**Background**

Owners of above-ground pools need a way over a wall that has no door in it. We want an A-frame ladder that straddles the wall: one bather at a time climbs the dry side, crosses a platform and goes down into the water. Small children must not be able to use it unattended. The ladder is sold in a carton, put together at home, and stored each winter.

**Goals**

- Carry one bather of 113 kg (1,110 N) on any step or on the platform.
- Equal rises of at most 320 mm.
- At least 420 mm clear between the handholds, which reach at least 450 mm above the platform.
- Dry side closable by one adult, without tools, with at most 50 N. Closed, it leaves at least 900 mm between footholds, stays closed by itself and takes a padlock.
- Under water, no way through behind the ladder, along the pool wall, that passes an 89 mm ball.
- Stands on the pool floor without floating, and does not harm the liner.

**Constraints**

- 20,000 ladders a year.
- Pool walls of 48, 52 and 54 in (1,219, 1,321 and 1,372 mm), with ledges up to 150 mm wide. Pool floor and ground are level; the floor may rise in a cove of 100 mm at the wall.
- Two 5/16 in bolts, 410 mm apart, tie the ladder to the ledge.
- Footprint at most 1,350 x 750 mm.
- At most 22 kg empty; no piece longer than 1.7 m.
- Chlorinated or salted water, full sun, wet bare feet.
- Home assembly with hand tools.

The maker is a plastics firm with extrusion, injection, rotational and blow moulding, thermoforming, welding, routing and drilling. Its suppliers bend and weld tube, cast, stamp and sell standard hardware.

The designer's answer:

## What the bather and the wall ask for

The wall stands between the two flights, so nothing can tie them together below the platform. The joint at the top must hold the A open.

The worst leg load comes with the bather on the highest tread, on a slippery floor. Half the weight, 555 N, goes to each leg of that flight. The near foot then carries 555 x 772/1,062 = 403 N. At a lever of 290 mm this bends the leg by 117 N·m, and about 110 N·m of it reaches the top joint.

Equal rises from foot to platform come to 282 mm: a low foot, four treads and the platform. The crossbars that carry the platform must clear 1,372 mm; their undersides sit at 1,400 mm.

## Choosing the layout

| Question | Chosen | Rejected | Why it loses |
|---|---|---|---|
| Legs and handrails | Separate, joined by sockets | One piece from floor to handhold | Over 1.96 m long; the carton allows 1.7 m |
| Holding the A open | Rigid sockets | Hinge and spreader | A spreader would have to cross the wall |
| Lean | 14.5° | 18° | Spread grows to about 1,370 mm |
| | | 10° | Each tread steps back 50 mm from the next, not 73 mm |
| Closing the dry side | Three lower treads swing up | Removable outer flight | It carries half the ladder, and can be left in place |
| Lower walls | Ladder left whole | Sawn sockets | The last rise shrinks to 231 and 129 mm |
| | | Sawn feet | Takes off the foot joint |
| Space behind the ladder | One central fin | A panel on each side | Twice the panels to mould and carry |

## Hollow plastic that carries a person

High-density polyethylene (HDPE) resists pool water, is kind to the liner and can be blown into closed boxes. It yields at about 25 MPa and creeps, so bodies should bear on shoulders and screws should only locate them.

- **Legs:** 68 x 40 mm with a 3.5 mm mean wall. The section modulus is about 12,500 mm³, so 117 N·m gives 9.4 MPa.
- **Treads:** 616 x 123 x 42 mm, resting on seats that stand 11 mm out of the legs. A central load over a 470 mm span makes 1,110 x 470/4 = 130 N·m. With the slot in the underside taken off, that is about 11 MPa.
- **Platform:** 476 x 250 mm between the handrails. Four 35 mm pegs carry it. The whole bather on one peg, at a 15 mm lever, gives about 7 MPa.

## Keeping the A open without a spreader

Each handrail is one moulding: a loop, a crossbar and two sockets splayed at 14.5°. The outer legs go in 150 mm and the pool legs 140 mm, so 110 N·m presses on the walls with about 0.8 kN. Splines in the sockets run in grooves in the legs. The rims stand on shoulders on the legs, which take the weight off the screws. No tool forms a socket's bore, so it gets 0.8 mm of play a side.

Sockets and legs stay whole at every wall. Sockets sawn by 158 mm to suit 48 in would hold over less than 50 mm, and the force would rise above 2 kN. The price is height: the platform's underside stands 37, 88 and 190 mm above the ledge at 54, 52 and 48 in.

## Steps that leave a child nothing to climb

Two rails carry the lower three outer treads and turn on M6 bolts above the fixed top tread. Lowered, the treads nest on the legs' seats, so the rails carry no climber. Raised through 170°, the section leans on the handrails and drops 40 mm along its slots. A key on each rail then lies beside a catch on the leg and blocks the turn. A padlock through a 7 mm hole in the right rail stops the lift.

The section weighs about 3.6 kg (three treads of 0.8 kg, two rails of 0.6 kg), centred some 640 mm from the pivot. Pulling at the lowest tread, 1,000 mm out, takes 35 N x 0.64/1.0 = 22 N; lifting it out of the catch takes 35 N.

## The wedge of water behind the ladder

The fin stands in a base screwed to the inner foot, and a brace under the third tread holds its upper part. Its front edge is plumb, like the wall, and stands 64 mm from it at every height. Its front corner is 60 mm above the floor, over the cove. Two panels keep each moulding narrow. Beside the lowest front window the upright is 48 mm wide, so that a ball of at most 78 mm passes; with the 34 mm of the window above, 92 mm would pass.

An empty pool leg in 1.2 m of water displaces 68 x 40 x 1,240 mm = 3.4 litres. Each therefore takes 4 kg of sand, about 2.5 litres, under a soft plug. Treads and panels flood through small holes.

## Pieces and how they are made

There are 160,000 treads a year. At 20 minutes each, rotational moulding would need 53,000 machine hours; blow moulding takes a minute or two. Injection would leave the treads' undersides open, or need two halves welded.

| Piece | Number | Material | Process | What it asks of the shape |
|---|---|---|---|---|
| Leg, pool leg | 2 + 2 | HDPE | Blow moulding, one mould; drilled, pool legs trimmed open | Seats and grooves face the two mould halves |
| Tread | 8 | HDPE | Blow moulding, drilled | Ribs and notches along the pull |
| Bottom tread | 2 | HDPE | Blow moulding, drilled | Drafted pockets, round snap beads |
| Handrail | 2 | HDPE | Blow moulding, flat; sockets routed open | Window pinched out, round corners |
| Platform | 1 | HDPE | Blow moulding, drilled | Pegs on the parting plane |
| Swing rails | 1 + 1 | HDPE | Blow moulding, drilled | Slot moulded through |
| Barrier panels | 1 + 1 | HDPE | Blow moulding, flat; drilled | Windows pinched out |
| Barrier base, brace | 1 + 1 | HDPE | Blow moulding, drilled | Parting steps down over a tongue |
| Locking cap | 4 | HDPE | Injection moulding | Two slides behind the barbs |
| Sand plug | 2 | TPE | Injection moulding | Even 3 mm wall |

Bought, all in 316 stainless: 28 tapping screws of 4.8 mm, and two M6 x 85 bolts with washers and lock nuts. The nuts stay slack, so that the rails can turn and drop.

## Putting it together at home

1. Snap the pool legs into their foot. Slide on four treads and screw them, which closes the legs' lower screw holes; then fill the legs with sand and plug them.
2. Snap both panels into the base, slide the brace over them, and screw the barrier to the inner flight.
3. Push the handrails onto the platform's pegs and tap in the caps.
4. Slide this top onto the pool legs.
5. Build the outer flight with its rails, push it into the sockets, and drive the eight socket screws.
6. Lift the ladder over the wall and bolt it to the ledge.

## Check against the brief

| Target | Verdict |
|---|---|
| 1,110 N on every step | Missed over one leg; the rest to be tested. 7 to 11 MPa with the bather central; standing over one leg doubles its stress to about 19 MPa, too near the yield. The legs need a deeper section: 234 N·m at half the yield, 12.5 MPa, asks for 18,700 mm³. Sockets, pockets, treads and sand grow with it and have to be worked out anew |
| Equal rises, 320 mm at most | Met: 282 mm at every wall, as sockets and legs stay uncut |
| 420 mm between handholds, 450 mm high | Met: 471 and 513 mm |
| Closing by hand, 50 N | Met by estimate: 35 N |
| 900 mm between footholds | Met: 1,080 mm. The legs' 11 mm seats remain; test them as toeholds |
| Stays closed, takes a padlock | Padlock met; key and catch to be tested against a hard pull |
| 89 mm ball behind the ladder | Missed. About 79 mm passes beside and under the fin, and 78 mm its lowest front window, but the spaces between treads and above the fin's 1,060 mm top stay open. Two things have to be worked out, so that nothing behind the ladder passes the ball: a height of fin for each wall, above the water but below the ledge that overhangs it, and a grille behind the inner treads, set back for the toes; toe room to be tested |
| No floating, liner safe | Met by sum with sand; liner wear to be tested |
| Walls, ledge, cove | Met: the crossbars clear the walls by 28, 79 and 181 mm; ledges to about 185 mm fit; the fin clears the cove |
| Ledge bolts | Spacing met: 410 mm. The 9 mm holes give a 5/16 in bolt, nominally 7.94 mm, about 1 mm of play, where 7.9 mm would not let it in; fit to be tested. At 54 in the bolts cross 37 mm of air, and their hold over it has to be worked out. Missed at 52 and 48 in until a block fills the gap under the platform |
| Footprint | Met: 1,184 x 654 mm |
| 22 kg, 1.7 m | Length met: 1,505 mm. Weight to be checked: 19.5 kg as drawn leaves the changes named here only 2.5 kg to share |
| 20,000 a year | Not shown yet: 23 blown pieces a ladder, at one to two minutes each, take 7,700 to 15,300 machine hours a year. The number of machines and moulds has to be worked out; output to be tested |
| Sun and pool water | To be tested, with a UV-stabilised grade |
| Wet bare feet | Grip to be tested, on the treads' toothed ribs and the honeycomb of the platform and bottom treads |
| Hand tools | Met: screwdriver, mallet, spanners |

Two trade-offs stay open and one must go. The skin comes out thin in sharp and deep corners, while the stresses above take the mean wall: the thinnest wall has to be measured on trial mouldings, and the sections set by it. Tapped-in caps do not come out again, so the top is stored whole each winter. The legs come out of it once the eight socket screws are undone; how these hold when driven again each year is to be tested. At 52 and 48 in the ledge bolts cross air gaps of 88 and 190 mm, the second wider than the ball. A block across the ladder's width must fill each, with longer bolts; its shape, its hold on the ledge and its weight have to be worked out.

The model that follows has no deeper legs, fin heights for each wall, grille or ledge blocks yet. Its release waits for all of them.

design.py (build123d, millimetres) builds the pieces and their assembly, and ends with product, the parts list, where each made piece names the folder of its shop programs. Its other words: bodies: what moves as one, the first standing still; joins: how the copies of a body hold; joints: a tree, each at 0 in the pose drawn; after: joints that move first; holds_by: the pair that keeps a setting, or hand, or load; stops: copies that meet at the end of a range; order: each copy with the way it comes from, and how far; show: about six seconds of the product at work; carries: the load of its use; yearly: how many are made in a year; spec: the ratings, loads, sizes and flows of such a product; turn: leaves its place by turning.

FILE: design.py
"""A-frame pool ladder with flip-up outer steps: blow-moulded HDPE, stainless fasteners."""
from functools import cache
from math import cos, radians, sin, tan

from build123d import *

WALL = 3.5  # mean wall of every blown piece, whose corners come out thinner
POOL = 1.8  # the melt rounds the inside corners
DRAFT, GAP, BREAK = 2, 0.5, 3
SCREW_D, PILOT, CLEAR = 4.8, 3.6, 5.2  # No. 10 tapping screw
SCREW_L = {"Tread": 60, "Rail": 32, "Handrail": 32, "Barrier": 25}  # each bites on two diameters
SLEEVE_D, SLEEVE_L = 3.4, 7  # pins in the moulds draw the skin into sleeves round the pilot holes
BOLT_D, BOLT_L, THREAD_L, BOLT_HOLE, WASHER_T = 6, 85, 18, 6.6, 1.6  # M6 pivot bolt with a plain shank
NECK_D, NECK_HOLE = 10.5, 11  # the blow pin's neck is trimmed flush, and drilled right out where another piece covers it
FLOOD, VENT = 8, 3.5  # water goes in below and air out above, through holes too small for a child's finger
FLOOR, POCKET_PLAY, POCKET_DRAFT = 4.5, 0.55, 1  # pockets for the tenons of legs and panels
BEAD_R, BEAD_H, BEAD_L, BEAD_PLAY, SNAP_Z = 6, 2.3, 22, 0.3, 22  # round beads in the pockets snap into grooves in the tenons
WELD, WEB_T = 5.5, 4  # under each sunk screw head, and in webs, the two skins are pressed into one

# Legs: U runs across a leg toward its front, S along it from the ground
LEAN, LEG_X, LEG_Y = 14.5, 537, 260
COS, SIN, TAN = cos(radians(LEAN)), sin(radians(LEAN)), tan(radians(LEAN))
LEG_W, LEG_T, LEG_R, LEG_TOP = 68, 40, 7, 1505
LOBE, LUG_W, LUG_H, SEAT_W, SEAT_T, SEAT_H = 17, 13, 5, 66, 14, 11
GROOVE_W, GROOVE_DEPTH, GROOVE_START, LAND = 15, 9, 95, 50
PIVOT_U, PIVOT_S, BOSS_D, BOSS_H = 19, 1303, 13, 8
SCREW_U, SCREW_S = 20, 1479
LEG_PILOTS = [(u, SCREW_S) for u in (SCREW_U, -SCREW_U)]  # one height for all walls keeps the rises equal: the platform clears 54, 52 and 48 in by 37, 88 and 190
OPEN_S = 1495  # the pool legs are trimmed open here, for the sand
PLUG_L, PLUG_T, PLUG_GRIP = 9, 3, 0.7  # the soft plug ends short of the screws' sleeves, and is tighter than a blown wall strays

# Treads
RISE, FIRST = 282, 298
LEVELS = [FIRST + RISE * k for k in range(4)]
TREAD_L, TREAD_T, TREAD_FRONT, TREAD_BACK, TREAD_DRAFT = 616, 42, 58, 65, 8
RIB_PITCH, RIB_W, RIB_L, RIB_H = 25, 19, 464, 5
TOOTH_PITCH, TOOTH_COUNT, TOOTH_W, TOOTH_H = 13, 35, 7.5, 1.2
NOTCH_FRONT, DIMPLE_X, DIMPLE_Z, DIMPLE_Y = 40.5, 11, -12, LEG_Y + LEG_T / 2 + GAP + WELD
RAIL_SCREW_X, SLOT_Y = PIVOT_U / COS, TREAD_L / 2 - 10

# Bottom treads, and the honeycomb on them and on the platform
FOOT_X, FOOT_W, FOOT_L, FOOT_T = 531, 122, 608, 42
CELL, CELL_GAP, CELL_H = 32, 1.5, 1.5
CELL_ROW = CELL * cos(radians(30))
LAP_L, LAP_T, LAP_SCREW_X, LAP_SCREW_Y = 30, 12, 16, 55  # lap joint with the barrier base

# Handrails, in heights above the ground
TOP, POST_W, POST_X, POST_LEAN, LOOP_R, FRAME_T = 1966, 43, 167.5, 4.7, 96, 44
SHOULDER_Z, SILL_Z, BAR_Z, CREASE_Z = 1555, 1537, 1400, 1464
SOCKET_PLAY = 0.8  # no tool forms a socket's bore: the leg still goes in at a wall of 4.3
SOCKET_W, SOCKET_T = LEG_W + 2 * (WALL + SOCKET_PLAY), LEG_T + 2 * (WALL + SOCKET_PLAY)
MOUTH_S, SOCKET_TOP, DOME = 1355, 1562, 35
LINE_W, LINE_DEPTH = 7, 4
SPLINE_DEPTH = 8  # inside a socket its grooves stand as splines, which run in the leg's

# Platform, pegs and caps
DECK_Z, DECK_W, DECK_T, DECK_L = 1430, 250, 42, 2 * LEG_Y - FRAME_T
ANCHOR_Y, ANCHOR_D, WELL_DEPTH = 205, 9, DECK_T - WELD  # clearance holes for the 5/16 in bolts (7.94) into the pool's ledge
ANCHOR_X = 48  # toward the dry side, so that the barrier stands 64 from the wall under them
PEG_X, CAP_AF, CAP_H = 69, 52, 4
PEG_D, PEG_L, PEG_HOLE, SHANK_D = 35, 30, 22, 21.6
FINGER_L, FINGER_T, FINGER_GAP, ROOT_R, BARB_H, BARB_L = FRAME_T - PEG_L + WALL + GAP, 3, 3, 1, 1.2, 6  # a cap's four fingers hook behind its peg's drilled end

# Swing rails: lengths run down from the pivot, faces are measured from the leg's middle plane
RAIL_W, RAIL_L, HEAD_L, BLOCK_L, NOTCH_END, PAD_L = 54, 1046, 50, 95, 160, 72
HEAD_IN, RAIL_IN, RAIL_MID = LEG_T / 2 + BOSS_H + GAP, LEG_T / 2 + SEAT_H + GAP, 40
HEAD_OUT, RAIL_OUT, PAD_OUT, BLOCK_OUT, NOTCH_FLOOR = 45.5, 60, 64, 67, TREAD_L / 2 - LEG_Y
BURR = 0.1  # the trimmed neck stands proud of a tread's end, and the rails lie so much further out
RAIL_STEPS = [PIVOT_S - (z - PIVOT_U * SIN) / COS for z in LEVELS[2::-1]]
DROP, RAISED = 40, 170
LOCKED = 167.5  # where the catch stands: steps that stop this early still drop beside it
KEY_X, KEY_W, KEY_L, CATCH_FROM, CATCH_TO = 14, 13, 26, 22, 53  # lock of the raised steps: a key beside the slot, a catch on the leg
PADLOCK_D = 7  # for a padlock with a long 6 mm shackle

# Barrier: its long edges, and the front of its windows, start from these X on the ground
BACK_X, BACK_LEAN, SEAM_X, SEAM_LEAN, STILE_X, STILE_LEAN = -474, 19, -274, 10.3, -129, 3.7
EDGE_X, EDGE_FOOT = -16, 60  # plumb like the pool's wall, and just over its 100 cove: no opening beside or under it passes a child's body (89)
PANEL_T, PANEL_R, POST_TOP, BAR_W, SLIT_W = 34, 5, 955, 20, 22
PANEL_TOP = 1060
REAR_TENON, FRONT_TENON = (-312, 68), (-211, 90)  # middle and length
BASE_ROOT, BASE_NOSE, BASE_W = FOOT_W / 2 - FOOT_X, -137, 196
BRACE_Z, BRACE_T, BRACE_W, BRACE_L, NOSE_W, NOSE_T, EYE_X = 845, 36, 164, 213, 70, 15, 46
TONGUE_L, BRACE_SCREW_X, BRACE_SCREW_Y, BRACE_SINK = 38, -19, 55, 6

UP, DOWN, SIDES = Vector(0, 0, 1), Vector(0, 0, -1), (1, -1)


def slope_of(angle):
    return tan(radians(angle))


def leg_x(z):
    return LEG_X - z * TAN


def level(z):
    """A level frame on a leg's centre line, z above the ground."""
    return Location((0, z / COS), -LEAN)


def line(x, lean):
    """An edge of the barrier: gives its point at height z, moved aside."""
    return lambda z, aside=0: (x + aside + z * slope_of(lean), z)


back, seam, stile, edge = line(BACK_X, BACK_LEAN), line(SEAM_X, SEAM_LEAN), line(STILE_X, STILE_LEAN), line(EDGE_X, 0)


# Features. A blown piece lies on its parting plane, XY. Each is built twice: its outside (skin = 0), and the room within its wall (skin = WALL).
def rounded(points, radii):
    """A polygon with a radius at each corner."""
    with BuildSketch() as shape:
        with BuildLine():
            FilletPolyline(*points, radius=radii, close=True)
        make_face()
    return shape.sketch


def mirrored(half, radii):
    """A rounded polygon that is symmetric about Y."""
    return rounded(half + [(-x, y) for x, y in half[::-1]], radii + radii[::-1])


def grown(outline, by):
    with BuildSketch() as shape:
        add(outline)
        if by:
            offset(amount=by, kind=Kind.INTERSECTION)
    return shape.sketch


def prism(outline, z, height, slope, radius=0):
    """A solid that narrows from level z over its height (negative: downward) to a round edge."""
    with BuildPart() as part:
        extrude(outline, abs(height), dir=UP)
        draft(part.faces() - part.faces().filter_by(Plane.XY), Plane.XY, slope)
        if radius > 0:
            fillet(part.edges().group_by(Axis.Z)[-1], radius)
    return Pos(0, 0, z) * (part.part if height > 0 else part.part.mirror(Plane.XY))


def both(shapes):
    return shapes + [shape.mirror(Plane.XY) for shape in shapes]


def half_slab(outline, thick, radius, skin, slope):
    return prism(grown(outline, -skin / cos(radians(slope))), 0, thick / 2 - skin, slope, radius and max(radius - skin, POOL))


def slab(outline, thick, radius, skin, slope=DRAFT):
    """A round-edged plate, drafted both ways from the parting plane."""
    half = half_slab(outline, thick, radius, skin, slope)
    return half + half.mirror(Plane.XY)


def bore(outline, thick, skin):
    """A cutter for an opening that both halves of the mould form."""
    return slab(grown(outline, skin), 2 * thick, 0, 0, -1)


def pads(outline, z, height, skin, slope=DRAFT, root=1):
    """Drafted pads on the face at level z, rooted in it."""
    way = 1 if z > 0 else -1
    return [prism(grown(f, (skin + root) * slope_of(slope) - skin), z - way * (skin + root), way * (height + root), slope, skin / 3) for f in outline.faces()]


def dents(outline, z, depth, skin, slope=DRAFT, blend=1):
    """Cutters for drafted recesses in the face at level z, starting 10 above it."""
    way = 1 if z > 0 else -1
    return [prism(grown(f, skin / cos(radians(slope)) + 10 * slope_of(slope)), z + way * 10, -way * (10 + depth + skin), slope, blend * skin) for f in outline.faces()]


def discs(places, d):
    with BuildSketch() as shape:
        with Locations(places):
            Circle(d / 2)
    return shape.sketch


def sleeves(places, z, skin, blend=1):
    """Cutters for the sleeves that screws bite in, in the face at level z. The skin is a little thinner over a pin's tip."""
    return dents(discs(places, SLEEVE_D), z, SLEEVE_L - skin / 14, skin, blend=blend)


def cones(places, thick, skin):
    """Cutters for cones from below. Each welds the two skins together under a grip pad, so that the top bears a foot."""
    return dents(discs(places, 36), -thick / 2, thick - 4, skin, 20)


def rebate(points, width, skin):
    """A cutter that runs right across a piece, along Y."""
    with BuildPart() as part:
        extrude(Plane.XZ * grown(rounded(points, 1), skin), width, both=True)
    return part.part


def emboss(outline, z, height, skin, slope):
    """A low pad with gentle flanks on level z."""
    return prism(grown(outline, -skin * slope_of(45 - slope / 2)), z - skin, height, slope)


def honeycomb(rows, columns, z, skin, keep=lambda x, y: True):
    """Six-sided grip pads on level z."""
    with BuildSketch() as cell:
        RegularPolygon((CELL - CELL_GAP) / 2, 6, major_radius=False, rotation=30)
    pad = emboss(cell.sketch, z, CELL_H, skin, 54)
    spots = [(CELL * (n - (rows - 1 - k % 2) / 2), CELL_ROW * (k - columns // 2)) for k in range(columns) for n in range(rows - k % 2)]
    return [Pos(*spot) * pad for spot in spots if keep(*spot)]


def tenon(x, length, back_root=0, front_root=0):
    """Corners of a tenon that stands in a pocket, from back to front."""
    taper = (FOOT_T - FLOOR) * slope_of(POCKET_DRAFT)
    return [(x - length / 2, FOOT_T + back_root), (x - length / 2 + taper, FLOOR), (x + length / 2 - taper, FLOOR), (x + length / 2, FOOT_T + front_root)]


def pocket_width(thick, z):
    return thick + 2 * (POCKET_PLAY + (z - FLOOR) * slope_of(POCKET_DRAFT))


def pocket(length, thick, skin):
    with BuildSketch() as mouth:
        RectangleRounded(length + GAP, pocket_width(thick, FOOT_T), 4)
    return dents(mouth.sketch, FOOT_T / 2, FOOT_T - FLOOR, skin, POCKET_DRAFT)[0]


def beads(thick, grow):
    """The two beads of a pocket, along X and either side of a tenon that lies on XY. Grown, they cut the tenon's grooves."""
    with BuildPart() as bead:
        with BuildSketch():
            SlotCenterToCenter(BEAD_L, 2 * (BEAD_R + grow))
            split(bisect_by=Plane.XZ)
        revolve(axis=Axis.X)
    return both([Pos(0, 0, pocket_width(thick, SNAP_Z) / 2 + BEAD_R - BEAD_H) * Rot(90, 0, 0) * bead.part])


def pocket_beads(thick, skin):
    return [Pos(0, 0, SNAP_Z - FOOT_T / 2) * UPRIGHT * bead for bead in beads(thick, -skin)]


def blown(form, holes, stub=False):
    """The hollow piece, drilled: each hole is (mouth, direction, diameter, depth). On a sloping face a stub of the neck stays round the last."""
    outside, room = form(0), form(WALL)
    drills = [Solid.make_cylinder(d / 2, depth + 2, Plane(Vector(at) - Vector(way) * 2, z_dir=way)) for at, way, d, depth in holes]
    with BuildPart() as part:
        add(outside)
        if stub:
            add(Solid.make_cylinder(NECK_D / 2, 4, Plane(holes[-1][0], z_dir=holes[-1][1])))
        add([room, *drills], mode=Mode.SUBTRACT)
    return part.part


# Places in the ladder: turn is 0 for the outer flight and 180 for the inner one, side is 1 for +y before the turn
def leg_place(turn, side):
    return Rot(0, 0, turn) * Plane((LEG_X, side * LEG_Y, 0), (COS, 0, SIN), (0, -1, 0)).location


def tread_place(turn, z):
    return Rot(0, 0, turn) * Pos(leg_x(z), 0, z)


def socket_place(side):
    return Location((side * LEG_X, 0), side * LEAN)


def on_axis(at, outward):
    return Plane(at, z_dir=outward).location


UPRIGHT = Rot(90, 0, 0)
BRACE_PLACE = Pos(TREAD_BACK - leg_x(LEVELS[2]) - (LEVELS[2] - BRACE_Z) * slope_of(TREAD_DRAFT), 0, BRACE_Z) * Rot(0, TREAD_DRAFT, 0)
BRACE_SCREWS = [BRACE_PLACE * on_axis((BRACE_SCREW_X, y * BRACE_SCREW_Y, BRACE_SINK - BRACE_T / 2), DOWN) for y in SIDES]
BRACE_PILOTS = [Plane(tread_place(180, LEVELS[2]).inverse() * screw) for screw in BRACE_SCREWS]
BRACE_MOUTHS = [p.origin - p.z_dir * ((p.origin.Z + TREAD_T / 2) / p.z_dir.Z) for p in BRACE_PILOTS]


@cache
def leg_form(skin):
    face = LEG_T / 2
    foot = [tuple((level(0) * Pos(x - LEG_X, z)).position)[:2] for x, z in tenon(leg_x(FOOT_T), LEG_W / COS)]
    outline = rounded(foot + [(LEG_W / 2, LEG_TOP), (-LEG_W / 2, LEG_TOP)], 9)
    with BuildSketch() as seat:
        Polygon(*[(u, -u * TAN - drop / COS) for u, drop in ((-SEAT_W / 2, 0), (-SEAT_W / 2, SEAT_T), (SEAT_W / 2, SEAT_T), (SEAT_W / 2, 0))], align=None)
        corners = seat.vertices().sort_by(Axis.Y)
        chamfer(corners[1:3], 2.5)
        chamfer(corners[::3], 4.2)
    with BuildSketch() as seats:  # the treads stand on these; they are as wide as the leg, so that a tread doesn't tip
        with Locations([(0, (z - TREAD_T / 2) / COS) for z in LEVELS]):
            add(seat.sketch)
    # The long shoulder under the socket's rim is also the catch. The rail's key rides along it on the way up, and drops off its corner beside its lower flank
    corner, tip = [tuple((Location((PIVOT_U, PIVOT_S), LOCKED) * Pos(KEY_X + KEY_W / 2 + GAP, y)).position)[:2] for y in (CATCH_FROM, CATCH_TO)]
    near, far = LUG_W / 2 - LOBE, -LUG_W / 2 - LOBE
    catch = rounded([(far, MOUTH_S), (far, tip[1]), tip, corner, (near, PIVOT_S - 7), (near, MOUTH_S)], [6, 4.5, 4.5, 6, 6, 6])
    with BuildSketch() as hinge:
        add(catch)
        with Locations((PIVOT_U, PIVOT_S)):
            Circle(BOSS_D / 2)
    with BuildSketch() as lugs:
        with Locations([(u, (z - 122) / COS) for z in LEVELS for u in (-LOBE, LOBE)], [(-LOBE, (z + 44) / COS) for z in LEVELS], [(-LOBE, (z - 68) / COS) for z in LEVELS]):
            SlotOverall(LUG_W, 10)
        with Locations((LOBE, MOUTH_S - LUG_W)):  # the short shoulder
            SlotOverall(2 * LUG_W, LUG_W, rotation=90)
    ends = [GROOVE_START, *[(z - TREAD_T / 2 - 3) / COS + way * LAND / 2 for z in LEVELS for way in (-1, 1)], PIVOT_S - 40, PIVOT_S - 6, LEG_TOP + 20]
    with BuildSketch() as grooves:
        for start, end in zip(ends[::2], ends[1::2]):
            with Locations((0, (start + end) / 2)):
                SlotOverall(end - start, GROOVE_W, rotation=90)
    inside = Box(SEAT_W - 10, 2 * LEG_TOP, 2 * LEG_T)
    with BuildPart() as leg:
        add(slab(outline, LEG_T, LEG_R, skin))
        add(both(pads(hinge.sketch, face, BOSS_H, skin) + pads(lugs.sketch, face, LUG_H - skin / 7, skin)))
        if skin:
            fillet(leg.edges(Select.NEW), 1.1 * skin)
            add(both([prism(grown(f, 2), face - 2 * skin, 6.5, 45) & inside for f in seats.faces()]))  # the skin's bend into the seats
        add(both(pads(seats.sketch, face, SEAT_H, skin, root=LEG_R)))
        if not skin:
            fillet([e for e in leg.edges() if all(abs(v.Z) > face + 1 for v in e.vertices())], 1.5)
        add(both(dents(grooves.sketch, face, GROOVE_DEPTH, skin, 20)), mode=Mode.SUBTRACT)
        if not skin:
            fillet(leg.edges(Select.NEW), 2.5)
        add([level(FOOT_T) * Pos(0, SNAP_Z - FOOT_T) * groove for groove in beads(LEG_T, BEAD_PLAY + skin)], mode=Mode.SUBTRACT)
        add(both(sleeves(LEG_PILOTS, face, skin, 1.22)), mode=Mode.SUBTRACT)
        if skin:
            fillet(leg.edges(Select.NEW), 1)
    return leg.part


# All four legs come from one mould. Only the outer legs are drilled for the pivot
POOL_LEG_HOLES = [*[((level(z) * Pos(DIMPLE_X, DIMPLE_Z, LEG_T / 2)).position, DOWN, PILOT, LEG_T + 2) for z in LEVELS],
                  *[((u * SCREW_U, SCREW_S, LEG_T / 2), DOWN, PILOT, LEG_T + 2) for u in SIDES]]
LEG_HOLES = [((PIVOT_U, PIVOT_S, LEG_T / 2 + BOSS_H), DOWN, BOLT_HOLE, LEG_T + 2 * BOSS_H + 2), *POOL_LEG_HOLES, ((0, LEG_TOP, 0), (0, -1, 0), NECK_HOLE, 6)]
LEG_MOUTH = Plane((0, OPEN_S, 0), (1, 0, 0), (0, 1, 0))


def make_leg():
    return blown(leg_form, LEG_HOLES)


def make_pool_leg():
    return blown(leg_form, POOL_LEG_HOLES).split(LEG_MOUTH, Keep.BOTTOM)


def tread_form(skin):
    top = TREAD_T / 2
    outline = Pos((TREAD_FRONT - TREAD_BACK) / 2, 0) * RectangleRounded(TREAD_FRONT + TREAD_BACK, TREAD_L, 9)
    spine = SlotOverall(RIB_L - 50, 32, rotation=90)  # a recess below that welds the two skins together
    tooth = emboss(Rectangle(RIB_W - 7, TOOTH_W), top + RIB_H, TOOTH_H, skin, 67)
    with BuildSketch() as ribs:
        with GridLocations(RIB_PITCH, 0, 4, 1):
            RectangleRounded(RIB_W, RIB_L, 7)
    with BuildSketch() as notches:
        with Locations([(NOTCH_FRONT - 75, y * LEG_Y) for y in SIDES]):
            RectangleRounded(150, LEG_T + 2 * GAP, 6)
    with BuildSketch() as dimples:  # they sink the screws, which draw the tread's ends against the legs and run on into its body
        with Locations([(DIMPLE_X, y * (DIMPLE_Y + 20)) for y in SIDES]):
            RectangleRounded(12, 40, 2)
    with BuildSketch() as slots:  # they fold the skin across the rail screws, which then bite in three walls
        with Locations([(RAIL_SCREW_X, y * SLOT_Y) for y in SIDES]):
            RectangleRounded(12, 7, 2)
    with BuildPart() as tread:
        add(half_slab(outline, TREAD_T, 5, skin, TREAD_DRAFT))
        add([bore(f, TREAD_T, skin) for f in notches.faces()], mode=Mode.SUBTRACT)
        if not skin:
            fillet([e for e in tread.edges(Select.NEW) if e.center().Z > 1], BREAK)
        mirror(about=Plane.XY)
        add(pads(ribs.sketch, top, RIB_H, skin, 5))
        fillet(tread.edges(Select.NEW) if skin else tread.edges().group_by(Axis.Z)[-1], skin or BREAK)
        add(dents(spine, -top, TREAD_T - FLOOR, skin, 20), mode=Mode.SUBTRACT)
        if not skin:
            fillet(tread.edges(Select.NEW), BREAK)
        add(dents(dimples.sketch, -top, top + DIMPLE_Z + 6, skin) + dents(slots.sketch, -top, top + 3, skin, 1), mode=Mode.SUBTRACT)
        add(sleeves([(at.X - 0.5, at.Y) for at in BRACE_MOUTHS], -top, skin), mode=Mode.SUBTRACT)
        with GridLocations(RIB_PITCH, TOOTH_PITCH, 4, TOOTH_COUNT):
            add(tooth)
    return tread.part


TREAD_HOLES = [*[hole for y in SIDES for hole in (
                   ((RAIL_SCREW_X, y * TREAD_L / 2, 0), (0, -y, 0), PILOT, TREAD_L / 2 - LEG_Y - LEG_T / 2 + 2),
                   ((DIMPLE_X, y * DIMPLE_Y, DIMPLE_Z), (0, -y, 0), CLEAR, 8),
                   ((DIMPLE_X, y * (LEG_Y - LEG_T / 2), DIMPLE_Z), (0, -y, 0), PILOT, 8),
                   ((NOTCH_FRONT, y * LEG_Y, TREAD_T / 2 - 7), (1, 0, 0), VENT, 6),
                   ((-NOTCH_FRONT, y * (LEG_Y - 45), -TREAD_T / 2), UP, FLOOD, 6))],
               *[(at, -p.z_dir, PILOT, 14) for at, p in zip(BRACE_MOUTHS, BRACE_PILOTS)], ((NOTCH_FRONT - 2, -TREAD_L / 2, 0), (0, 1, 0), FLOOD, 6)]


def make_tread():
    return blown(tread_form, TREAD_HOLES, stub=True)


LAP_PILOTS = [(LAP_SCREW_X - FOOT_W / 2, y * LAP_SCREW_Y) for y in SIDES]

def bottom_tread_form(skin):
    outline = RectangleRounded(FOOT_W, FOOT_L, 12)
    lap = Pos(-FOOT_W / 2, 0) * RectangleRounded(2 * LAP_L + 4, BASE_W, 5)
    places = [Pos(leg_x(FOOT_T) - FOOT_X, y * LEG_Y) for y in SIDES]
    with BuildPart() as foot:
        add(slab(outline, FOOT_T, 7, skin, TREAD_DRAFT))
        add([place * pocket(LEG_W / COS, LEG_T, skin) for place in places], mode=Mode.SUBTRACT)
        if not skin:
            fillet(foot.edges(Select.NEW), BREAK)
        add([place * bead for place in places for bead in pocket_beads(LEG_T, skin)])
        if skin:
            fillet(foot.edges(Select.NEW), skin)
        add(dents(lap, -FOOT_T / 2, LAP_T, skin), mode=Mode.SUBTRACT)
        add(sleeves(LAP_PILOTS, LAP_T - FOOT_T / 2, skin), mode=Mode.SUBTRACT)
        add(honeycomb(3, 15, FOOT_T / 2, skin))
        add(cones([(0, k * CELL_ROW) for k in range(-7, 8, 2)], FOOT_T, skin), mode=Mode.SUBTRACT)
        fillet(foot.edges(Select.NEW), 1 if skin else BREAK)
        with BuildSketch(Plane.XY):  # the blow pin's neck, trimmed flush, stays as a small hole
            with Locations((0, FOOT_L / 2 + skin / 4)):
                Rectangle(NECK_D / 2 - skin / 4, 6, align=(Align.MIN, Align.MAX))
            if skin:
                with Locations((NECK_D / 2, FOOT_L / 2 - 0.3)):
                    Circle(skin, mode=Mode.SUBTRACT)
        revolve(axis=Axis.Y)
    return foot.part


BOTTOM_TREAD_HOLES = [*[((*at, LAP_T - FOOT_T / 2), UP, PILOT, 14) for at in LAP_PILOTS], ((2 - FOOT_W / 2, 0, FOOT_T / 2 - 8), (1, 0, 0), VENT, 6),
                      *[((CELL, y * 6 * CELL_ROW, -FOOT_T / 2), UP, FLOOD, 6) for y in SIDES]]


def make_bottom_tread():
    return blown(bottom_tread_form, BOTTOM_TREAD_HOLES)


def handrail_form(skin):
    """As blown: a dome still closes each socket."""
    post = line(POST_X + SHOULDER_Z * slope_of(POST_LEAN), -POST_LEAN)
    stub = SOCKET_W / 2 - 2
    stubs = [tuple((socket_place(1) * Pos(u, s)).position)[:2] for u, s in ((-stub, MOUTH_S + 30), (stub, MOUTH_S + 30), (stub, SOCKET_TOP + 22))]
    outline = mirrored([(leg_x(BAR_Z) - stub / COS, BAR_Z), *stubs, post(SHOULDER_Z), post(TOP)], [8, 14, 14, 14, 6, LOOP_R])
    window = mirrored([post(SILL_Z, -POST_W - 26), post(SILL_Z + 36, -POST_W), post(TOP - POST_W, -POST_W)], [5, 5, LOOP_R - POST_W])
    socket = Pos(0, (MOUTH_S - DOME + SOCKET_TOP) / 2) * RectangleRounded(SOCKET_W, SOCKET_TOP - MOUTH_S + DOME, 12)
    with BuildSketch() as grooves:
        with Locations([socket_place(side) * Pos(0, MOUTH_S + 108) for side in SIDES]):
            SlotOverall(164, LINE_W, rotation=90)
    with BuildSketch() as creases:  # over the bar that takes the pegs
        for x, length in ((0, 2 * PEG_X - 12), (PEG_X + 26, 40), (-PEG_X - 26, 40)):
            with Locations((x, CREASE_Z)):
                SlotOverall(length, LINE_W)
    with BuildSketch() as webs:  # at the bar's ends the two skins are pressed into one, so that each socket is a closed tube up to the crease
        with Locations([socket_place(side) * Pos(-side * (SOCKET_W + LINE_W) / 2, (CREASE_Z + SOCKET_W / 2 * SIN) / COS - 44) for side in SIDES]):
            SlotOverall(100, LINE_W + 3, rotation=90)
    eye = bore(Circle(PEG_D / 2 + GAP), FRAME_T, skin)
    with BuildPart() as handrail:
        add(slab(outline - window, FRAME_T, 12, skin))
        add(both(dents(creases.sketch, FRAME_T / 2, LINE_DEPTH, skin, 15, 0.8)), mode=Mode.SUBTRACT)
        if not skin:
            fillet(handrail.edges(Select.NEW), BREAK)
        add(both(dents(webs.sketch, FRAME_T / 2, (FRAME_T - WEB_T) / 2, skin, 1)), mode=Mode.SUBTRACT)
        if skin:
            fillet([e for e in handrail.edges(Select.NEW) if e.center().Y < BAR_Z + 2 * skin], 1)
        add([socket_place(side) * slab(socket, SOCKET_T, 10, skin) for side in SIDES])
        add(both(dents(grooves.sketch, SOCKET_T / 2, SPLINE_DEPTH, skin, 15, 0.65)), mode=Mode.SUBTRACT)
        if not skin:
            fillet(handrail.edges(Select.NEW), BREAK)
        with Locations([(x * PEG_X, DECK_Z) for x in SIDES]):
            add(eye, mode=Mode.SUBTRACT)
    return handrail.part


SOCKET_SCREWS = [(socket_place(side) * Pos(u * SCREW_U, SCREW_S, SOCKET_T / 2)).position for side in SIDES for u in SIDES]
HANDRAIL_HOLES = [(at, DOWN, CLEAR, 8) for at in SOCKET_SCREWS]


def make_handrail():
    moulding = blown(handrail_form, HANDRAIL_HOLES)
    with BuildPart() as handrail:
        add(moulding)
        with Locations([socket_place(side) * Pos(0, MOUTH_S - DOME) for side in SIDES]):
            Box(2 * SOCKET_W, 2 * DOME, 2 * SOCKET_T, mode=Mode.SUBTRACT)
    return handrail.part


PEGS = [on_axis((x * PEG_X, y * DECK_L / 2, 0), (0, y, 0)) for y in SIDES for x in SIDES]


def platform_form(skin):
    top, outline = DECK_T / 2, RectangleRounded(DECK_W, DECK_L, 10)
    props = [(n * CELL, k * CELL_ROW) for n in (-2, 0, 2) for k in range(-7, 8, 2) if n < 2 or abs(k) < 7]
    wells = discs([(ANCHOR_X, y * ANCHOR_Y) for y in SIDES], 30)
    with BuildPart() as peg:
        Cylinder(PEG_D / 2 - skin, 2 * (PEG_L - skin))
        fillet(peg.edges().filter_by(GeomType.CIRCLE), POOL if skin else 4)
    with BuildPart() as platform:
        add(slab(outline, DECK_T, 4, skin))
        add([place * peg.part for place in PEGS])
        if skin:
            fillet(platform.edges(Select.NEW), 1.2 * skin)
        add(honeycomb(7, 15, top, skin, lambda x, y: abs(x - ANCHOR_X) > CELL or abs(y) < ANCHOR_Y - CELL))
        add(cones(props, DECK_T, skin), mode=Mode.SUBTRACT)
        fillet(platform.edges(Select.NEW), 1 if skin else BREAK)
        add(dents(wells, top, WELL_DEPTH, skin, 8), mode=Mode.SUBTRACT)
        fillet(platform.edges(Select.NEW), 1 if skin else BREAK)
    return platform.part


PLATFORM_HOLES = [*[((ANCHOR_X, y * ANCHOR_Y, DECK_T / 2 - WELL_DEPTH), DOWN, ANCHOR_D, DECK_T - WELL_DEPTH + 2) for y in SIDES],
                  *[((x * PEG_X, y * (DECK_L / 2 + PEG_L), 0), (0, -y, 0), PEG_HOLE, 12) for y in SIDES for x in SIDES]]


def make_platform():
    return blown(platform_form, PLATFORM_HOLES)


def make_cap():
    """The head bears on z = 0. Tapped home, the fingers spring inward through the hole in the peg's end."""
    shank, end = SHANK_D / 2, FINGER_L + BARB_L
    tip, taper = PEG_HOLE / 2 + BARB_H, end * slope_of(1)
    head = prism(RegularPolygon(CAP_AF / 2, 8, major_radius=False, rotation=22.5), 0, CAP_H, DRAFT, 2)
    slit = prism(Rectangle(PEG_D, FINGER_GAP + taper), -end, end, 1)
    with BuildPart() as cap:
        with BuildSketch(Plane.XZ) as finger:
            Polygon((shank - FINGER_T - taper, 0), (shank - FINGER_T, -end), (shank - 1, -end), (tip, -FINGER_L - 1), (tip, -FINGER_L), (shank, -FINGER_L), (shank, 0), align=None)
            Rectangle(PEG_D / 2, 1, align=Align.MIN)
            fillet(finger.vertices().filter_by(lambda v: abs(v.Y) < 0.1 and 1 < v.X < tip), ROOT_R)
        revolve()
        with PolarLocations(0, 2, angular_range=180):
            add(slit, mode=Mode.SUBTRACT)
        add(head)
    return cap.part


def rail_notches(skin):
    """Where the treads' ends lie. The first is deeper, to pass over the fixed tread."""
    face, depth = RAIL_IN - RAIL_MID, NOTCH_FLOOR - RAIL_IN
    with BuildSketch() as first:
        with Locations((0, -(BLOCK_L + NOTCH_END) / 2)):
            RectangleRounded(2 * RAIL_W, NOTCH_END - BLOCK_L, 4)
    with BuildSketch() as others:
        with Locations([Location((0, -at), -LEAN) for at in RAIL_STEPS]):
            RectangleRounded(2 * RAIL_W, TREAD_T + 2 * GAP, 4)
    lead_ins = [dents(grown(f, BREAK), face, BREAK + 1, skin, 45, 0)[0] for f in first.faces() + others.faces()]
    return dents(first.sketch, face, depth + 2 * GAP, skin, 1, 1.1) + dents(others.sketch, face, depth, skin, 1, 1.1) + lead_ins


@cache
def rail_form(skin):
    """The left rail: the pivot is its origin, and Z points away from the leg."""
    ends = [NOTCH_END + 6] + [at + way * PAD_L / 2 for at in RAIL_STEPS for way in (-1, 1)][:-1]
    spans = list(zip(ends[::2], ends[1::2]))
    side = [(-RAIL_W, HEAD_OUT), (HEAD_L, HEAD_OUT), (HEAD_L + 6, BLOCK_OUT), (BLOCK_L - 4, BLOCK_OUT), (BLOCK_L + 2, PAD_OUT)]
    for start, end in spans:
        side += [(start, PAD_OUT), (start + 7, RAIL_OUT), (end - 7, RAIL_OUT), (end, PAD_OUT)]
    side += [(RAIL_L + 20, PAD_OUT), (RAIL_L + 20, RAIL_IN), (NOTCH_END - 10, RAIL_IN), (BLOCK_L + 10, HEAD_IN), (-RAIL_W, HEAD_IN)]
    profile = Plane.YZ * grown(rounded([(-at, z - RAIL_MID) for at, z in side], [7, 3] + [7] * (len(side) - 2)), -skin)
    outline = mirrored([(RAIL_W / 2, -RAIL_L), (RAIL_W / 2, RAIL_W / 2)], [9, 25])
    key = Pos(KEY_X, -1) * RectangleRounded(KEY_W, KEY_L, 5.5 if skin else 4)
    slot = Pos(0, -DROP / 2) * SlotCenterToCenter(DROP, BOLT_HOLE, rotation=90)  # moulded right through, so that the bolt bears on its whole depth
    with BuildSketch() as grooves:
        for start, end in spans:
            with Locations((0, -(start + end) / 2)):
                SlotOverall(end - start - 24, LINE_W, rotation=90)
    sinks = discs([(0, -at) for at in RAIL_STEPS], 15)
    with BuildPart() as rail:
        add(slab(outline, BLOCK_OUT + 10, 0, skin))
        extrude(profile, RAIL_W, both=True, mode=Mode.INTERSECT)
        fillet(rail.edges(Select.NEW), 5 - skin)
        add(pads(key, HEAD_IN - RAIL_MID, BOSS_H, skin))
        fillet(rail.edges(Select.NEW) if skin else rail.edges().group_by(Axis.Z)[0], skin or 1)
        add(dents(grooves.sketch, RAIL_OUT - RAIL_MID, LINE_DEPTH, skin, 15) + dents(sinks, PAD_OUT - RAIL_MID, PAD_OUT - NOTCH_FLOOR - WELD, skin, 10), mode=Mode.SUBTRACT)
        if not skin:
            fillet(rail.edges(Select.NEW), BREAK)
        add([*rail_notches(skin), bore(slot, RAIL_MID, skin)], mode=Mode.SUBTRACT)
    return rail.part


RAIL_HOLES = [*[((0, -at, NOTCH_FLOOR + WELD - RAIL_MID), DOWN, CLEAR, 8) for at in RAIL_STEPS], ((0, -RAIL_L, 0), (0, 1, 0), FLOOD, 6)]
# A padlock's shackle crosses the slot just beside the bolt of the dropped steps, which then can't be lifted out of their catch
RIGHT_RAIL_HOLES = [((RAIL_W / 2, PADLOCK_D - DROP, (HEAD_IN + HEAD_OUT) / 2 - RAIL_MID), (-1, 0, 0), PADLOCK_D, RAIL_W + 4), *RAIL_HOLES]


def make_left_rail():
    return blown(rail_form, RAIL_HOLES)


def make_right_rail():
    return blown(lambda skin: rail_form(skin).mirror(Plane.YZ), RIGHT_RAIL_HOLES)


def panel_grooves(x, skin):
    return [Pos(x, SNAP_Z) * groove for groove in beads(PANEL_T, BEAD_PLAY + skin)]


def rear_panel_form(skin):
    outline = rounded([*tenon(*REAR_TENON, 3, 1), seam(FOOT_T + 1, -GAP), seam(PANEL_TOP, -GAP), back(PANEL_TOP), back(88)], [3, 7, 7, 2, 7, 8, 8, 25])
    window = rounded([back(92, 62), seam(64, -48), seam(830, -18), back(830, 26)], [20, 14, 8, 8])
    with BuildPart() as panel:
        add(slab(outline - window, PANEL_T, PANEL_R, skin))
        add(panel_grooves(REAR_TENON[0], skin), mode=Mode.SUBTRACT)
    return panel.part


REAR_PANEL_HOLES = [((*seam(PANEL_TOP, -14), 0), (0, -1, 0), VENT, 6), ((REAR_TENON[0], FLOOR, 0), (0, 1, 0), NECK_HOLE, 6)]


def make_rear_panel():
    return blown(rear_panel_form, REAR_PANEL_HOLES)


def front_panel_form(skin):
    post = -BAR_W - SLIT_W
    outline = rounded([seam(FOOT_T + 1), *tenon(*FRONT_TENON, 1, 3), edge(EDGE_FOOT), edge(PANEL_TOP), seam(PANEL_TOP)], [6.5, 2, 9, 9, 3, 20, 8, 8])
    windows = [rounded([edge(140, post), edge(140, -BAR_W), edge(POST_TOP + 30, -BAR_W), edge(POST_TOP + 30, post)], 10),
               rounded([seam(405, 36), stile(420), stile(686, -6), seam(686, 24)], [14, 14, 12, 12]),
               rounded([seam(235, 34), stile(305), stile(404), seam(348, 34)], 12),
               rounded([seam(70, 48), seam(70, 72), stile(135), stile(272), seam(192, 48)], 12)]  # the lowest has a wider upright beside it, so that only 78 passes
    web = rounded([seam(POST_TOP, -30), edge(POST_TOP, 6 - BAR_W), edge(PANEL_TOP + 30, 6 - BAR_W), seam(PANEL_TOP + 30, -30)], 4)  # the brace's slit slides over it
    with BuildPart() as panel:
        add(slab(outline - windows, PANEL_T, PANEL_R, skin))
        add(both(dents(web, PANEL_T / 2, (PANEL_T - WEB_T) / 2, skin)), mode=Mode.SUBTRACT)
        if skin:
            fillet(panel.edges(Select.NEW).filter_by(lambda e: abs(e.center().Z) > WEB_T), 1.4)
        add(panel_grooves(FRONT_TENON[0], 0.95 * skin), mode=Mode.SUBTRACT)  # the skin is a little thinner over the grooves
    return panel.part


FRONT_PANEL_HOLES = [((*seam(726, 35), PANEL_T / 2), DOWN, VENT, PANEL_T + 2),
                     *[((*at, PANEL_T / 2), DOWN, VENT, PANEL_T + 2) for at in (seam(POST_TOP - 8, 30), edge(PANEL_TOP - 12, -7))],  # at the top of each chamber
                     ((FRONT_TENON[0], FLOOR, 0), (0, 1, 0), NECK_HOLE, 6)]


def make_front_panel():
    return blown(front_panel_form, FRONT_PANEL_HOLES)


def base_rebate(skin):
    """It leaves the tongue that reaches under the bottom tread."""
    floor = LAP_T - FOOT_T / 2
    return rebate([(BASE_ROOT - 2 * LAP_L, floor), (BASE_ROOT, floor), (BASE_ROOT + 2, FOOT_T), (BASE_ROOT - 2 * LAP_L, FOOT_T)], BASE_W, skin)


LAP_SCREWS = [(BASE_ROOT - LAP_SCREW_X, y * LAP_SCREW_Y) for y in SIDES]


def barrier_base_form(skin):
    top, root, nose = FOOT_T / 2, BASE_ROOT - LAP_L, BASE_NOSE - 28
    lead = Pos(REAR_TENON[0] - 58, 0) * RectangleRounded(110, PANEL_T, 10)
    with BuildSketch() as outline:
        with BuildLine():
            flank = ThreePointArc((root, BASE_W / 2 - 6), (BASE_ROOT + 45, BASE_W / 2), (nose, 40))
            mirror(about=Plane.XZ)
            TangentArc(flank @ 1, (nose, -40), tangent=flank % 1)
            Line(flank @ 0, (root, 6 - BASE_W / 2))
        make_face()
        fillet(outline.vertices().group_by(Axis.X)[0], 14)
    with BuildSketch() as sinks:  # open to the tongue's end
        with Locations([(x - 8, y) for x, y in LAP_SCREWS]):
            SlotCenterToCenter(16, 16)
    with BuildPart() as base:
        add(slab(outline.sketch, FOOT_T, 8, skin, 5))
        add([Pos(x, 0) * pocket(length, PANEL_T, skin) for x, length in (REAR_TENON, FRONT_TENON)], mode=Mode.SUBTRACT)
        add([base_rebate(skin), *dents(lead, top, 10, skin, 10, 1.15), *dents(sinks.sketch, -top, LAP_T - WELD, skin, 15)], mode=Mode.SUBTRACT)
        add([Pos(x, 0) * bead for x, _ in (REAR_TENON, FRONT_TENON) for bead in pocket_beads(PANEL_T, skin)])
        if skin:
            fillet(base.edges(Select.NEW), skin)
    return base.part


BARRIER_BASE_HOLES = [*[((*at, LAP_T - WELD - FOOT_T / 2), UP, CLEAR, 8) for at in LAP_SCREWS], *[((x, 0, -FOOT_T / 2), UP, FLOOD, 7) for x, _ in (REAR_TENON, FRONT_TENON)],
                      ((BASE_ROOT + 1, 0, FOOT_T / 2 - 7), (1, 0, 0), VENT, 6), ((BASE_ROOT + 45, BASE_W / 2, 0), (0, -1, 0), FLOOD, 6)]


def make_barrier_base():
    return blown(barrier_base_form, BARRIER_BASE_HOLES, stub=True)


def brace_rebate(skin):
    """It leaves the tongue that reaches under the third tread."""
    floor = (LEVELS[2] - TREAD_T / 2 - BRACE_Z) / cos(radians(TREAD_DRAFT))
    return rebate([(-2 * TONGUE_L, floor - 2 * TONGUE_L * slope_of(TREAD_DRAFT)), (0, floor), (1, BRACE_T), (-2 * TONGUE_L, BRACE_T)], BRACE_W, skin)


def barrier_brace_form(skin):
    eye, slit, hook = PANEL_T / 2 + GAP, WEB_T / 2 + 2, BRACE_L - NOSE_T
    half = [(BRACE_W / 2, -TONGUE_L), (BRACE_W / 2, 6), (NOSE_W / 2, BRACE_L), (slit, BRACE_L), (slit, hook), (eye, hook), (eye, EYE_X)]
    outline = Rot(0, 0, -90) * mirrored(half, [12, 20, 26, 7, 7, 3, 14])
    sinks = discs([(BRACE_SCREW_X, y * BRACE_SCREW_Y) for y in SIDES], 16)
    with BuildPart() as brace:
        add(slab(outline, BRACE_T, 6, skin))
        add([brace_rebate(skin), *dents(sinks, -BRACE_T / 2, BRACE_SINK, skin, 15)], mode=Mode.SUBTRACT)
    return brace.part


BARRIER_BRACE_HOLES = [*[((BRACE_SCREW_X, y * BRACE_SCREW_Y, BRACE_SINK - BRACE_T / 2), UP, CLEAR, 8) for y in SIDES],
                       ((0, 0, BRACE_T / 2 - 7), (1, 0, 0), VENT, 7), ((16, BRACE_W / 2, 0), (0, -1, 0), FLOOD, 10)]


def make_barrier_brace():
    return blown(barrier_brace_form, BARRIER_BRACE_HOLES, stub=True)


def make_screw(length):
    with BuildPart() as screw:
        with BuildSketch(Plane.XZ):
            Polygon((0, -length), (0.5, -length), (SCREW_D / 2, 4 - length), (SCREW_D / 2, 0), (4.55, 0), (4.55, 4), (0, 4), align=None)
        revolve()
        fillet(screw.edges().filter_by(GeomType.CIRCLE).sort_by(Axis.Z)[-1], 2)
    return screw.part


def make_bolt():
    with BuildPart() as bolt:
        with BuildSketch():
            RegularPolygon(5, 6, major_radius=False)
        extrude(amount=4)
        Cylinder(BOLT_D / 2, BOLT_L, align=(Align.CENTER, Align.CENTER, Align.MAX))
    return bolt.part


def make_washer():
    with BuildPart() as washer:
        with BuildSketch():
            Circle(6)
            Circle(3.2, mode=Mode.SUBTRACT)
        extrude(amount=WASHER_T)
    return washer.part


def make_nut():
    with BuildPart() as nut:
        with BuildSketch():
            RegularPolygon(5, 6, major_radius=False)
        extrude(amount=5.2)
        Cylinder(4.5, 7, align=(Align.CENTER, Align.CENTER, Align.MIN))
        Hole(BOLT_D / 2)
    return nut.part


def make_plug():
    """A flanged cup in the leg's own section. The flange bears on z = 0."""
    rim, mouth = [LEG_MOUTH.to_local_coords(section(leg_form(skin), LEG_MOUTH)) for skin in (0, WALL)]
    with BuildPart() as plug:
        add(prism(grown(rim, -GAP), 0, PLUG_T, DRAFT))
        add(prism(grown(mouth, PLUG_GRIP), 0, -PLUG_L, POCKET_DRAFT, 2))
        add(prism(grown(mouth, PLUG_GRIP - PLUG_T), PLUG_T, -PLUG_L, POCKET_DRAFT, 0.8), mode=Mode.SUBTRACT)
    return plug.part


PIVOT = (leg_place(0, 0) * Pos(PIVOT_U, PIVOT_S)).position


def on_pivot(side, y, way=1):
    """On the pivot's axis, y outside the leg's middle plane, facing outward (1) or inward (-1)."""
    return on_axis(PIVOT + (0, side * (LEG_Y + y), 0), (0, way * side, 0))


def rail_place(side):
    return Plane(PIVOT + (0, side * (LEG_Y + RAIL_MID + BURR), 0), (-side * COS, 0, -side * SIN), (0, side, 0)).location

def handrail_place(side):
    return Rot(0, 0, 90 + side * 90) * Pos(0, -LEG_Y, 0) * UPRIGHT


FLIGHTS, FIXED = (0, 180), [(0, LEVELS[3])] + [(180, z) for z in LEVELS]

if __name__ == "__main__":
    leg, pool_leg, tread, foot, handrail, cap = make_leg(), make_pool_leg(), make_tread(), make_bottom_tread(), make_handrail(), make_cap()
    tread_screw, rail_screw, handrail_screw, barrier_screw = [make_screw(length) for length in SCREW_L.values()]
    bolt, washer, nut, plug = make_bolt(), make_washer(), make_nut(), make_plug()
    assembly = Compound(children=[
        *[Rot(0, 0, turn) * Pos(FOOT_X, 0, FOOT_T / 2) * foot for turn in FLIGHTS],  # Bottom tread
        *[leg_place(0, side) * leg for side in SIDES],  # Leg
        *[leg_place(180, side) * pool_leg for side in SIDES],  # Pool leg
        *[leg_place(180, side) * LEG_MOUTH.location * plug for side in SIDES],  # Sand plug
        *[tread_place(turn, z) * tread for turn in FLIGHTS for z in LEVELS],  # Tread
        *[handrail_place(side) * handrail for side in SIDES],  # Handrail
        Pos(0, 0, DECK_Z) * make_platform(),  # Platform-1
        *[Pos(0, 0, DECK_Z) * peg * Pos(0, 0, FRAME_T) * cap for peg in PEGS],  # Locking cap
        rail_place(-1) * make_left_rail(),  # Left swing rail-1
        rail_place(1) * make_right_rail(),  # Right swing rail-1
        Pos(0, 0, FOOT_T / 2) * make_barrier_base(),  # Barrier base-1
        UPRIGHT * make_rear_panel(),  # Rear barrier panel-1
        UPRIGHT * make_front_panel(),  # Front barrier panel-1
        BRACE_PLACE * make_barrier_brace(),  # Barrier brace-1
        *[on_pivot(side, HEAD_OUT + BURR + WASHER_T) * bolt for side in SIDES],  # Pivot bolt
        *[on_pivot(side, HEAD_OUT + BURR) * washer for side in SIDES],  # Washer
        *[on_pivot(side, -LEG_T / 2 - BOSS_H, -1) * washer for side in SIDES],  # Washer
        *[on_pivot(side, -LEG_T / 2 - BOSS_H - WASHER_T, -1) * nut for side in SIDES],  # Lock nut
        *[tread_place(*at) * on_axis((DIMPLE_X, y * DIMPLE_Y, DIMPLE_Z), (0, y, 0)) * tread_screw for at in FIXED for y in SIDES],  # Tread screw
        *[rail_place(side) * Pos(0, -at, NOTCH_FLOOR + WELD - RAIL_MID) * rail_screw for side in SIDES for at in RAIL_STEPS],  # Rail screw
        *[handrail_place(side) * Pos(at) * handrail_screw for side in SIDES for at in SOCKET_SCREWS],  # Handrail screw
        *[on_axis((*at, LAP_T - WELD), DOWN) * barrier_screw for at in LAP_SCREWS],  # Barrier screw
        *[place * barrier_screw for place in BRACE_SCREWS],  # Barrier screw
    ])

MOULDINGS = ["Bottom tread", "Leg", "Pool leg", "Tread", "Handrail", "Platform", "Locking cap", "Left swing rail", "Right swing rail", "Barrier base", "Rear barrier panel", "Front barrier panel", "Barrier brace"]


def copies(name, *numbers):
    return [f"{name}-{n}" for n in numbers]


STAINLESS = {"material": "stainless steel 316", "finish": "stainless steel"}

product = {
    "name": "A-frame pool ladder with flip-up steps",
    "yearly": 20000,
    "pieces": {
        **{name: {"folder": name.lower().replace(" ", "_"), "material": "HDPE", "finish": "white plastic"} for name in MOULDINGS},  # a UV-stabilised grade
        **{f"{name} screw": {"bought": f"TAPPING {SCREW_D}x{length}", **STAINLESS} for name, length in SCREW_L.items()},
        "Pivot bolt": {"bought": f"hexagon bolt DIN 931 M{BOLT_D}x{BOLT_L} A4-80", **STAINLESS,
                       "threads": [{"male": True, "d": BOLT_D, "pitch": 1, "from": [0, 0, THREAD_L - BOLT_L], "to": [0, 0, -BOLT_L]}]},
        "Washer": {"bought": f"ISO7089 M{BOLT_D}", **STAINLESS},
        "Lock nut": {"bought": f"ISO10511 M{BOLT_D}", **STAINLESS},  # left slack enough for the rail to turn and drop; its insert keeps that setting
        "Sand plug": {"folder": "sand_plug", "material": "TPE", "finish": "white plastic"},
    },
    "bodies": {"frame": [], "steps": [*copies("Tread", 1, 2, 3), "Left swing rail-1", "Right swing rail-1", *copies("Rail screw", *range(1, 7))]},
    # Tapping screws hold the rest; the caps' snaps also keep the handrails on the pegs
    "joins": [*[[leg, "Bottom tread-1", "snap"] for leg in copies("Leg", 1, 2)], *[[leg, "Bottom tread-2", "snap"] for leg in copies("Pool leg", 1, 2)],
              *[[f"Sand plug-{n}", f"Pool leg-{n}", "press"] for n in (1, 2)],
              *[[cap, "Platform-1", "snap"] for cap in copies("Locking cap", 1, 2, 3, 4)],
              *[[f"{panel} barrier panel-1", "Barrier base-1", "snap"] for panel in ("Rear", "Front")]],
    # The steps swing up past the vertical until they lean on the handrails, then drop along their slots: each rail's key lands beside the catch on its leg, and a padlock may keep it there.
    # The slots turn with the steps, so "axis" holds for the raised steps only; a hand holds them only on the way, and key and catch do once they have dropped
    "joints": [{"name": "flip", "type": "turn-slide", "on": "frame", "moves": "steps", "at": PIVOT, "about": [0, -1, 0], "axis": [slope_of(RAISED + LEAN), 0, -1],
                "range": {"turn": [0, RAISED], "slide": [0, DROP]}, "after": {"flip.turn": RAISED}, "holds_by": "hand"}],
    "stops": [{"joint": "flip.turn", "at": 0, "between": ["Tread-1", "Leg-1"]}, {"joint": "flip.turn", "at": RAISED, "between": ["Tread-3", "Handrail-1"]},
              *[{"joint": "flip.slide", "at": at, "between": ["Right swing rail-1", "Pivot bolt-1"]} for at in (0, DROP)]],
    # The owner builds it lying on its side, and pours 4 kg of sand into each pool leg and plugs it before the top goes on
    "order": [
        {"put": ["Bottom tread-2"]},
        {"put": copies("Pool leg", 1, 2), "from": UP, "travel": 60},
        {"put": copies("Sand plug", 1, 2), "from": [SIN, 0, COS], "travel": 20},
        {"put": copies("Tread", 5, 6, 7, 8), "from": [-1, 0, 0], "travel": 150},
        {"put": copies("Tread screw", 3, 5, 7, 9), "from": [0, -1, 0], "travel": 90},
        {"put": copies("Tread screw", 4, 6, 8, 10), "from": [0, 1, 0], "travel": 90},
        {"group": "barrier", "steps": [
            {"put": ["Barrier base-1"]},
            {"put": ["Front barrier panel-1"], "from": UP, "travel": 60},
            {"put": ["Rear barrier panel-1"], "from": UP, "travel": 60},
            {"put": ["Barrier brace-1"], "from": UP, "travel": 280}]},
        {"put": ["@barrier"], "from": [1, 0, 0], "travel": 100},
        {"put": copies("Barrier screw", 1, 2), "from": DOWN, "travel": 45},
        {"put": copies("Barrier screw", 3, 4), "from": [-slope_of(TREAD_DRAFT), 0, -1], "travel": 45},
        {"group": "top", "steps": [
            {"put": ["Platform-1"]},
            {"put": ["Handrail-1"], "from": [0, 1, 0], "travel": 60},
            {"put": ["Handrail-2"], "from": [0, -1, 0], "travel": 60},
            {"put": copies("Locking cap", 1, 2), "from": [0, 1, 0], "travel": 45},
            {"put": copies("Locking cap", 3, 4), "from": [0, -1, 0], "travel": 45}]},
        {"put": ["@top"], "from": [SIN, 0, COS], "travel": 200},
        {"group": "outer flight", "steps": [
            {"put": ["Bottom tread-1"]},
            {"put": copies("Leg", 1, 2), "from": UP, "travel": 60},
            {"put": copies("Tread", 1, 2, 3, 4), "from": [1, 0, 0], "travel": 150},
            *[step for n, (y, hand) in enumerate(zip(SIDES, ("Right", "Left"))) for step in (
                {"put": [f"Tread screw-{n + 1}"], "from": [0, y, 0], "travel": 90},
                {"put": [f"{hand} swing rail-1"], "from": [0, y, 0], "travel": 50},
                {"put": [f"Washer-{n + 1}"], "from": [0, y, 0], "travel": 30},
                {"put": [f"Pivot bolt-{n + 1}"], "from": [0, y, 0], "travel": 100},
                {"put": [f"Washer-{n + 3}"], "from": [0, -y, 0], "travel": 30},
                {"put": [f"Lock nut-{n + 1}"], "from": [0, -y, 0], "travel": 30},
                {"put": copies("Rail screw", 3 * n + 1, 3 * n + 2, 3 * n + 3), "from": [0, y, 0], "travel": 45})]]},
        {"put": ["@outer flight"], "from": [SIN, 0, -COS], "travel": 200},
        {"put": copies("Handrail screw", 1, 2, 3, 4), "from": [0, 1, 0], "travel": 45},
        {"put": copies("Handrail screw", 5, 6, 7, 8), "from": [0, -1, 0], "travel": 45},
    ],
    "show": [{"move": {"flip.turn": RAISED}, "seconds": 2.5}, {"move": {"flip.slide": DROP}, "seconds": 0.7}, {"move": {"flip.slide": 0}, "seconds": 0.7}, {"move": {"flip.turn": 0}, "seconds": 2.5}],
    "carries": [{"on": [on], "newtons": 1110} for on in ("Platform-1", "Tread-2")],  # one bather of 113 kg
    # It stands free as drawn. In use the legs still take the weight, and two bolts of 127, which are not drawn, tie the platform to the ledge of a 54 in pool below it
    "spec": {"size": [None, 646, TOP], "grams": 19500, "mates": [["Platform-1", f"holes {2 * ANCHOR_Y}"]]},
}
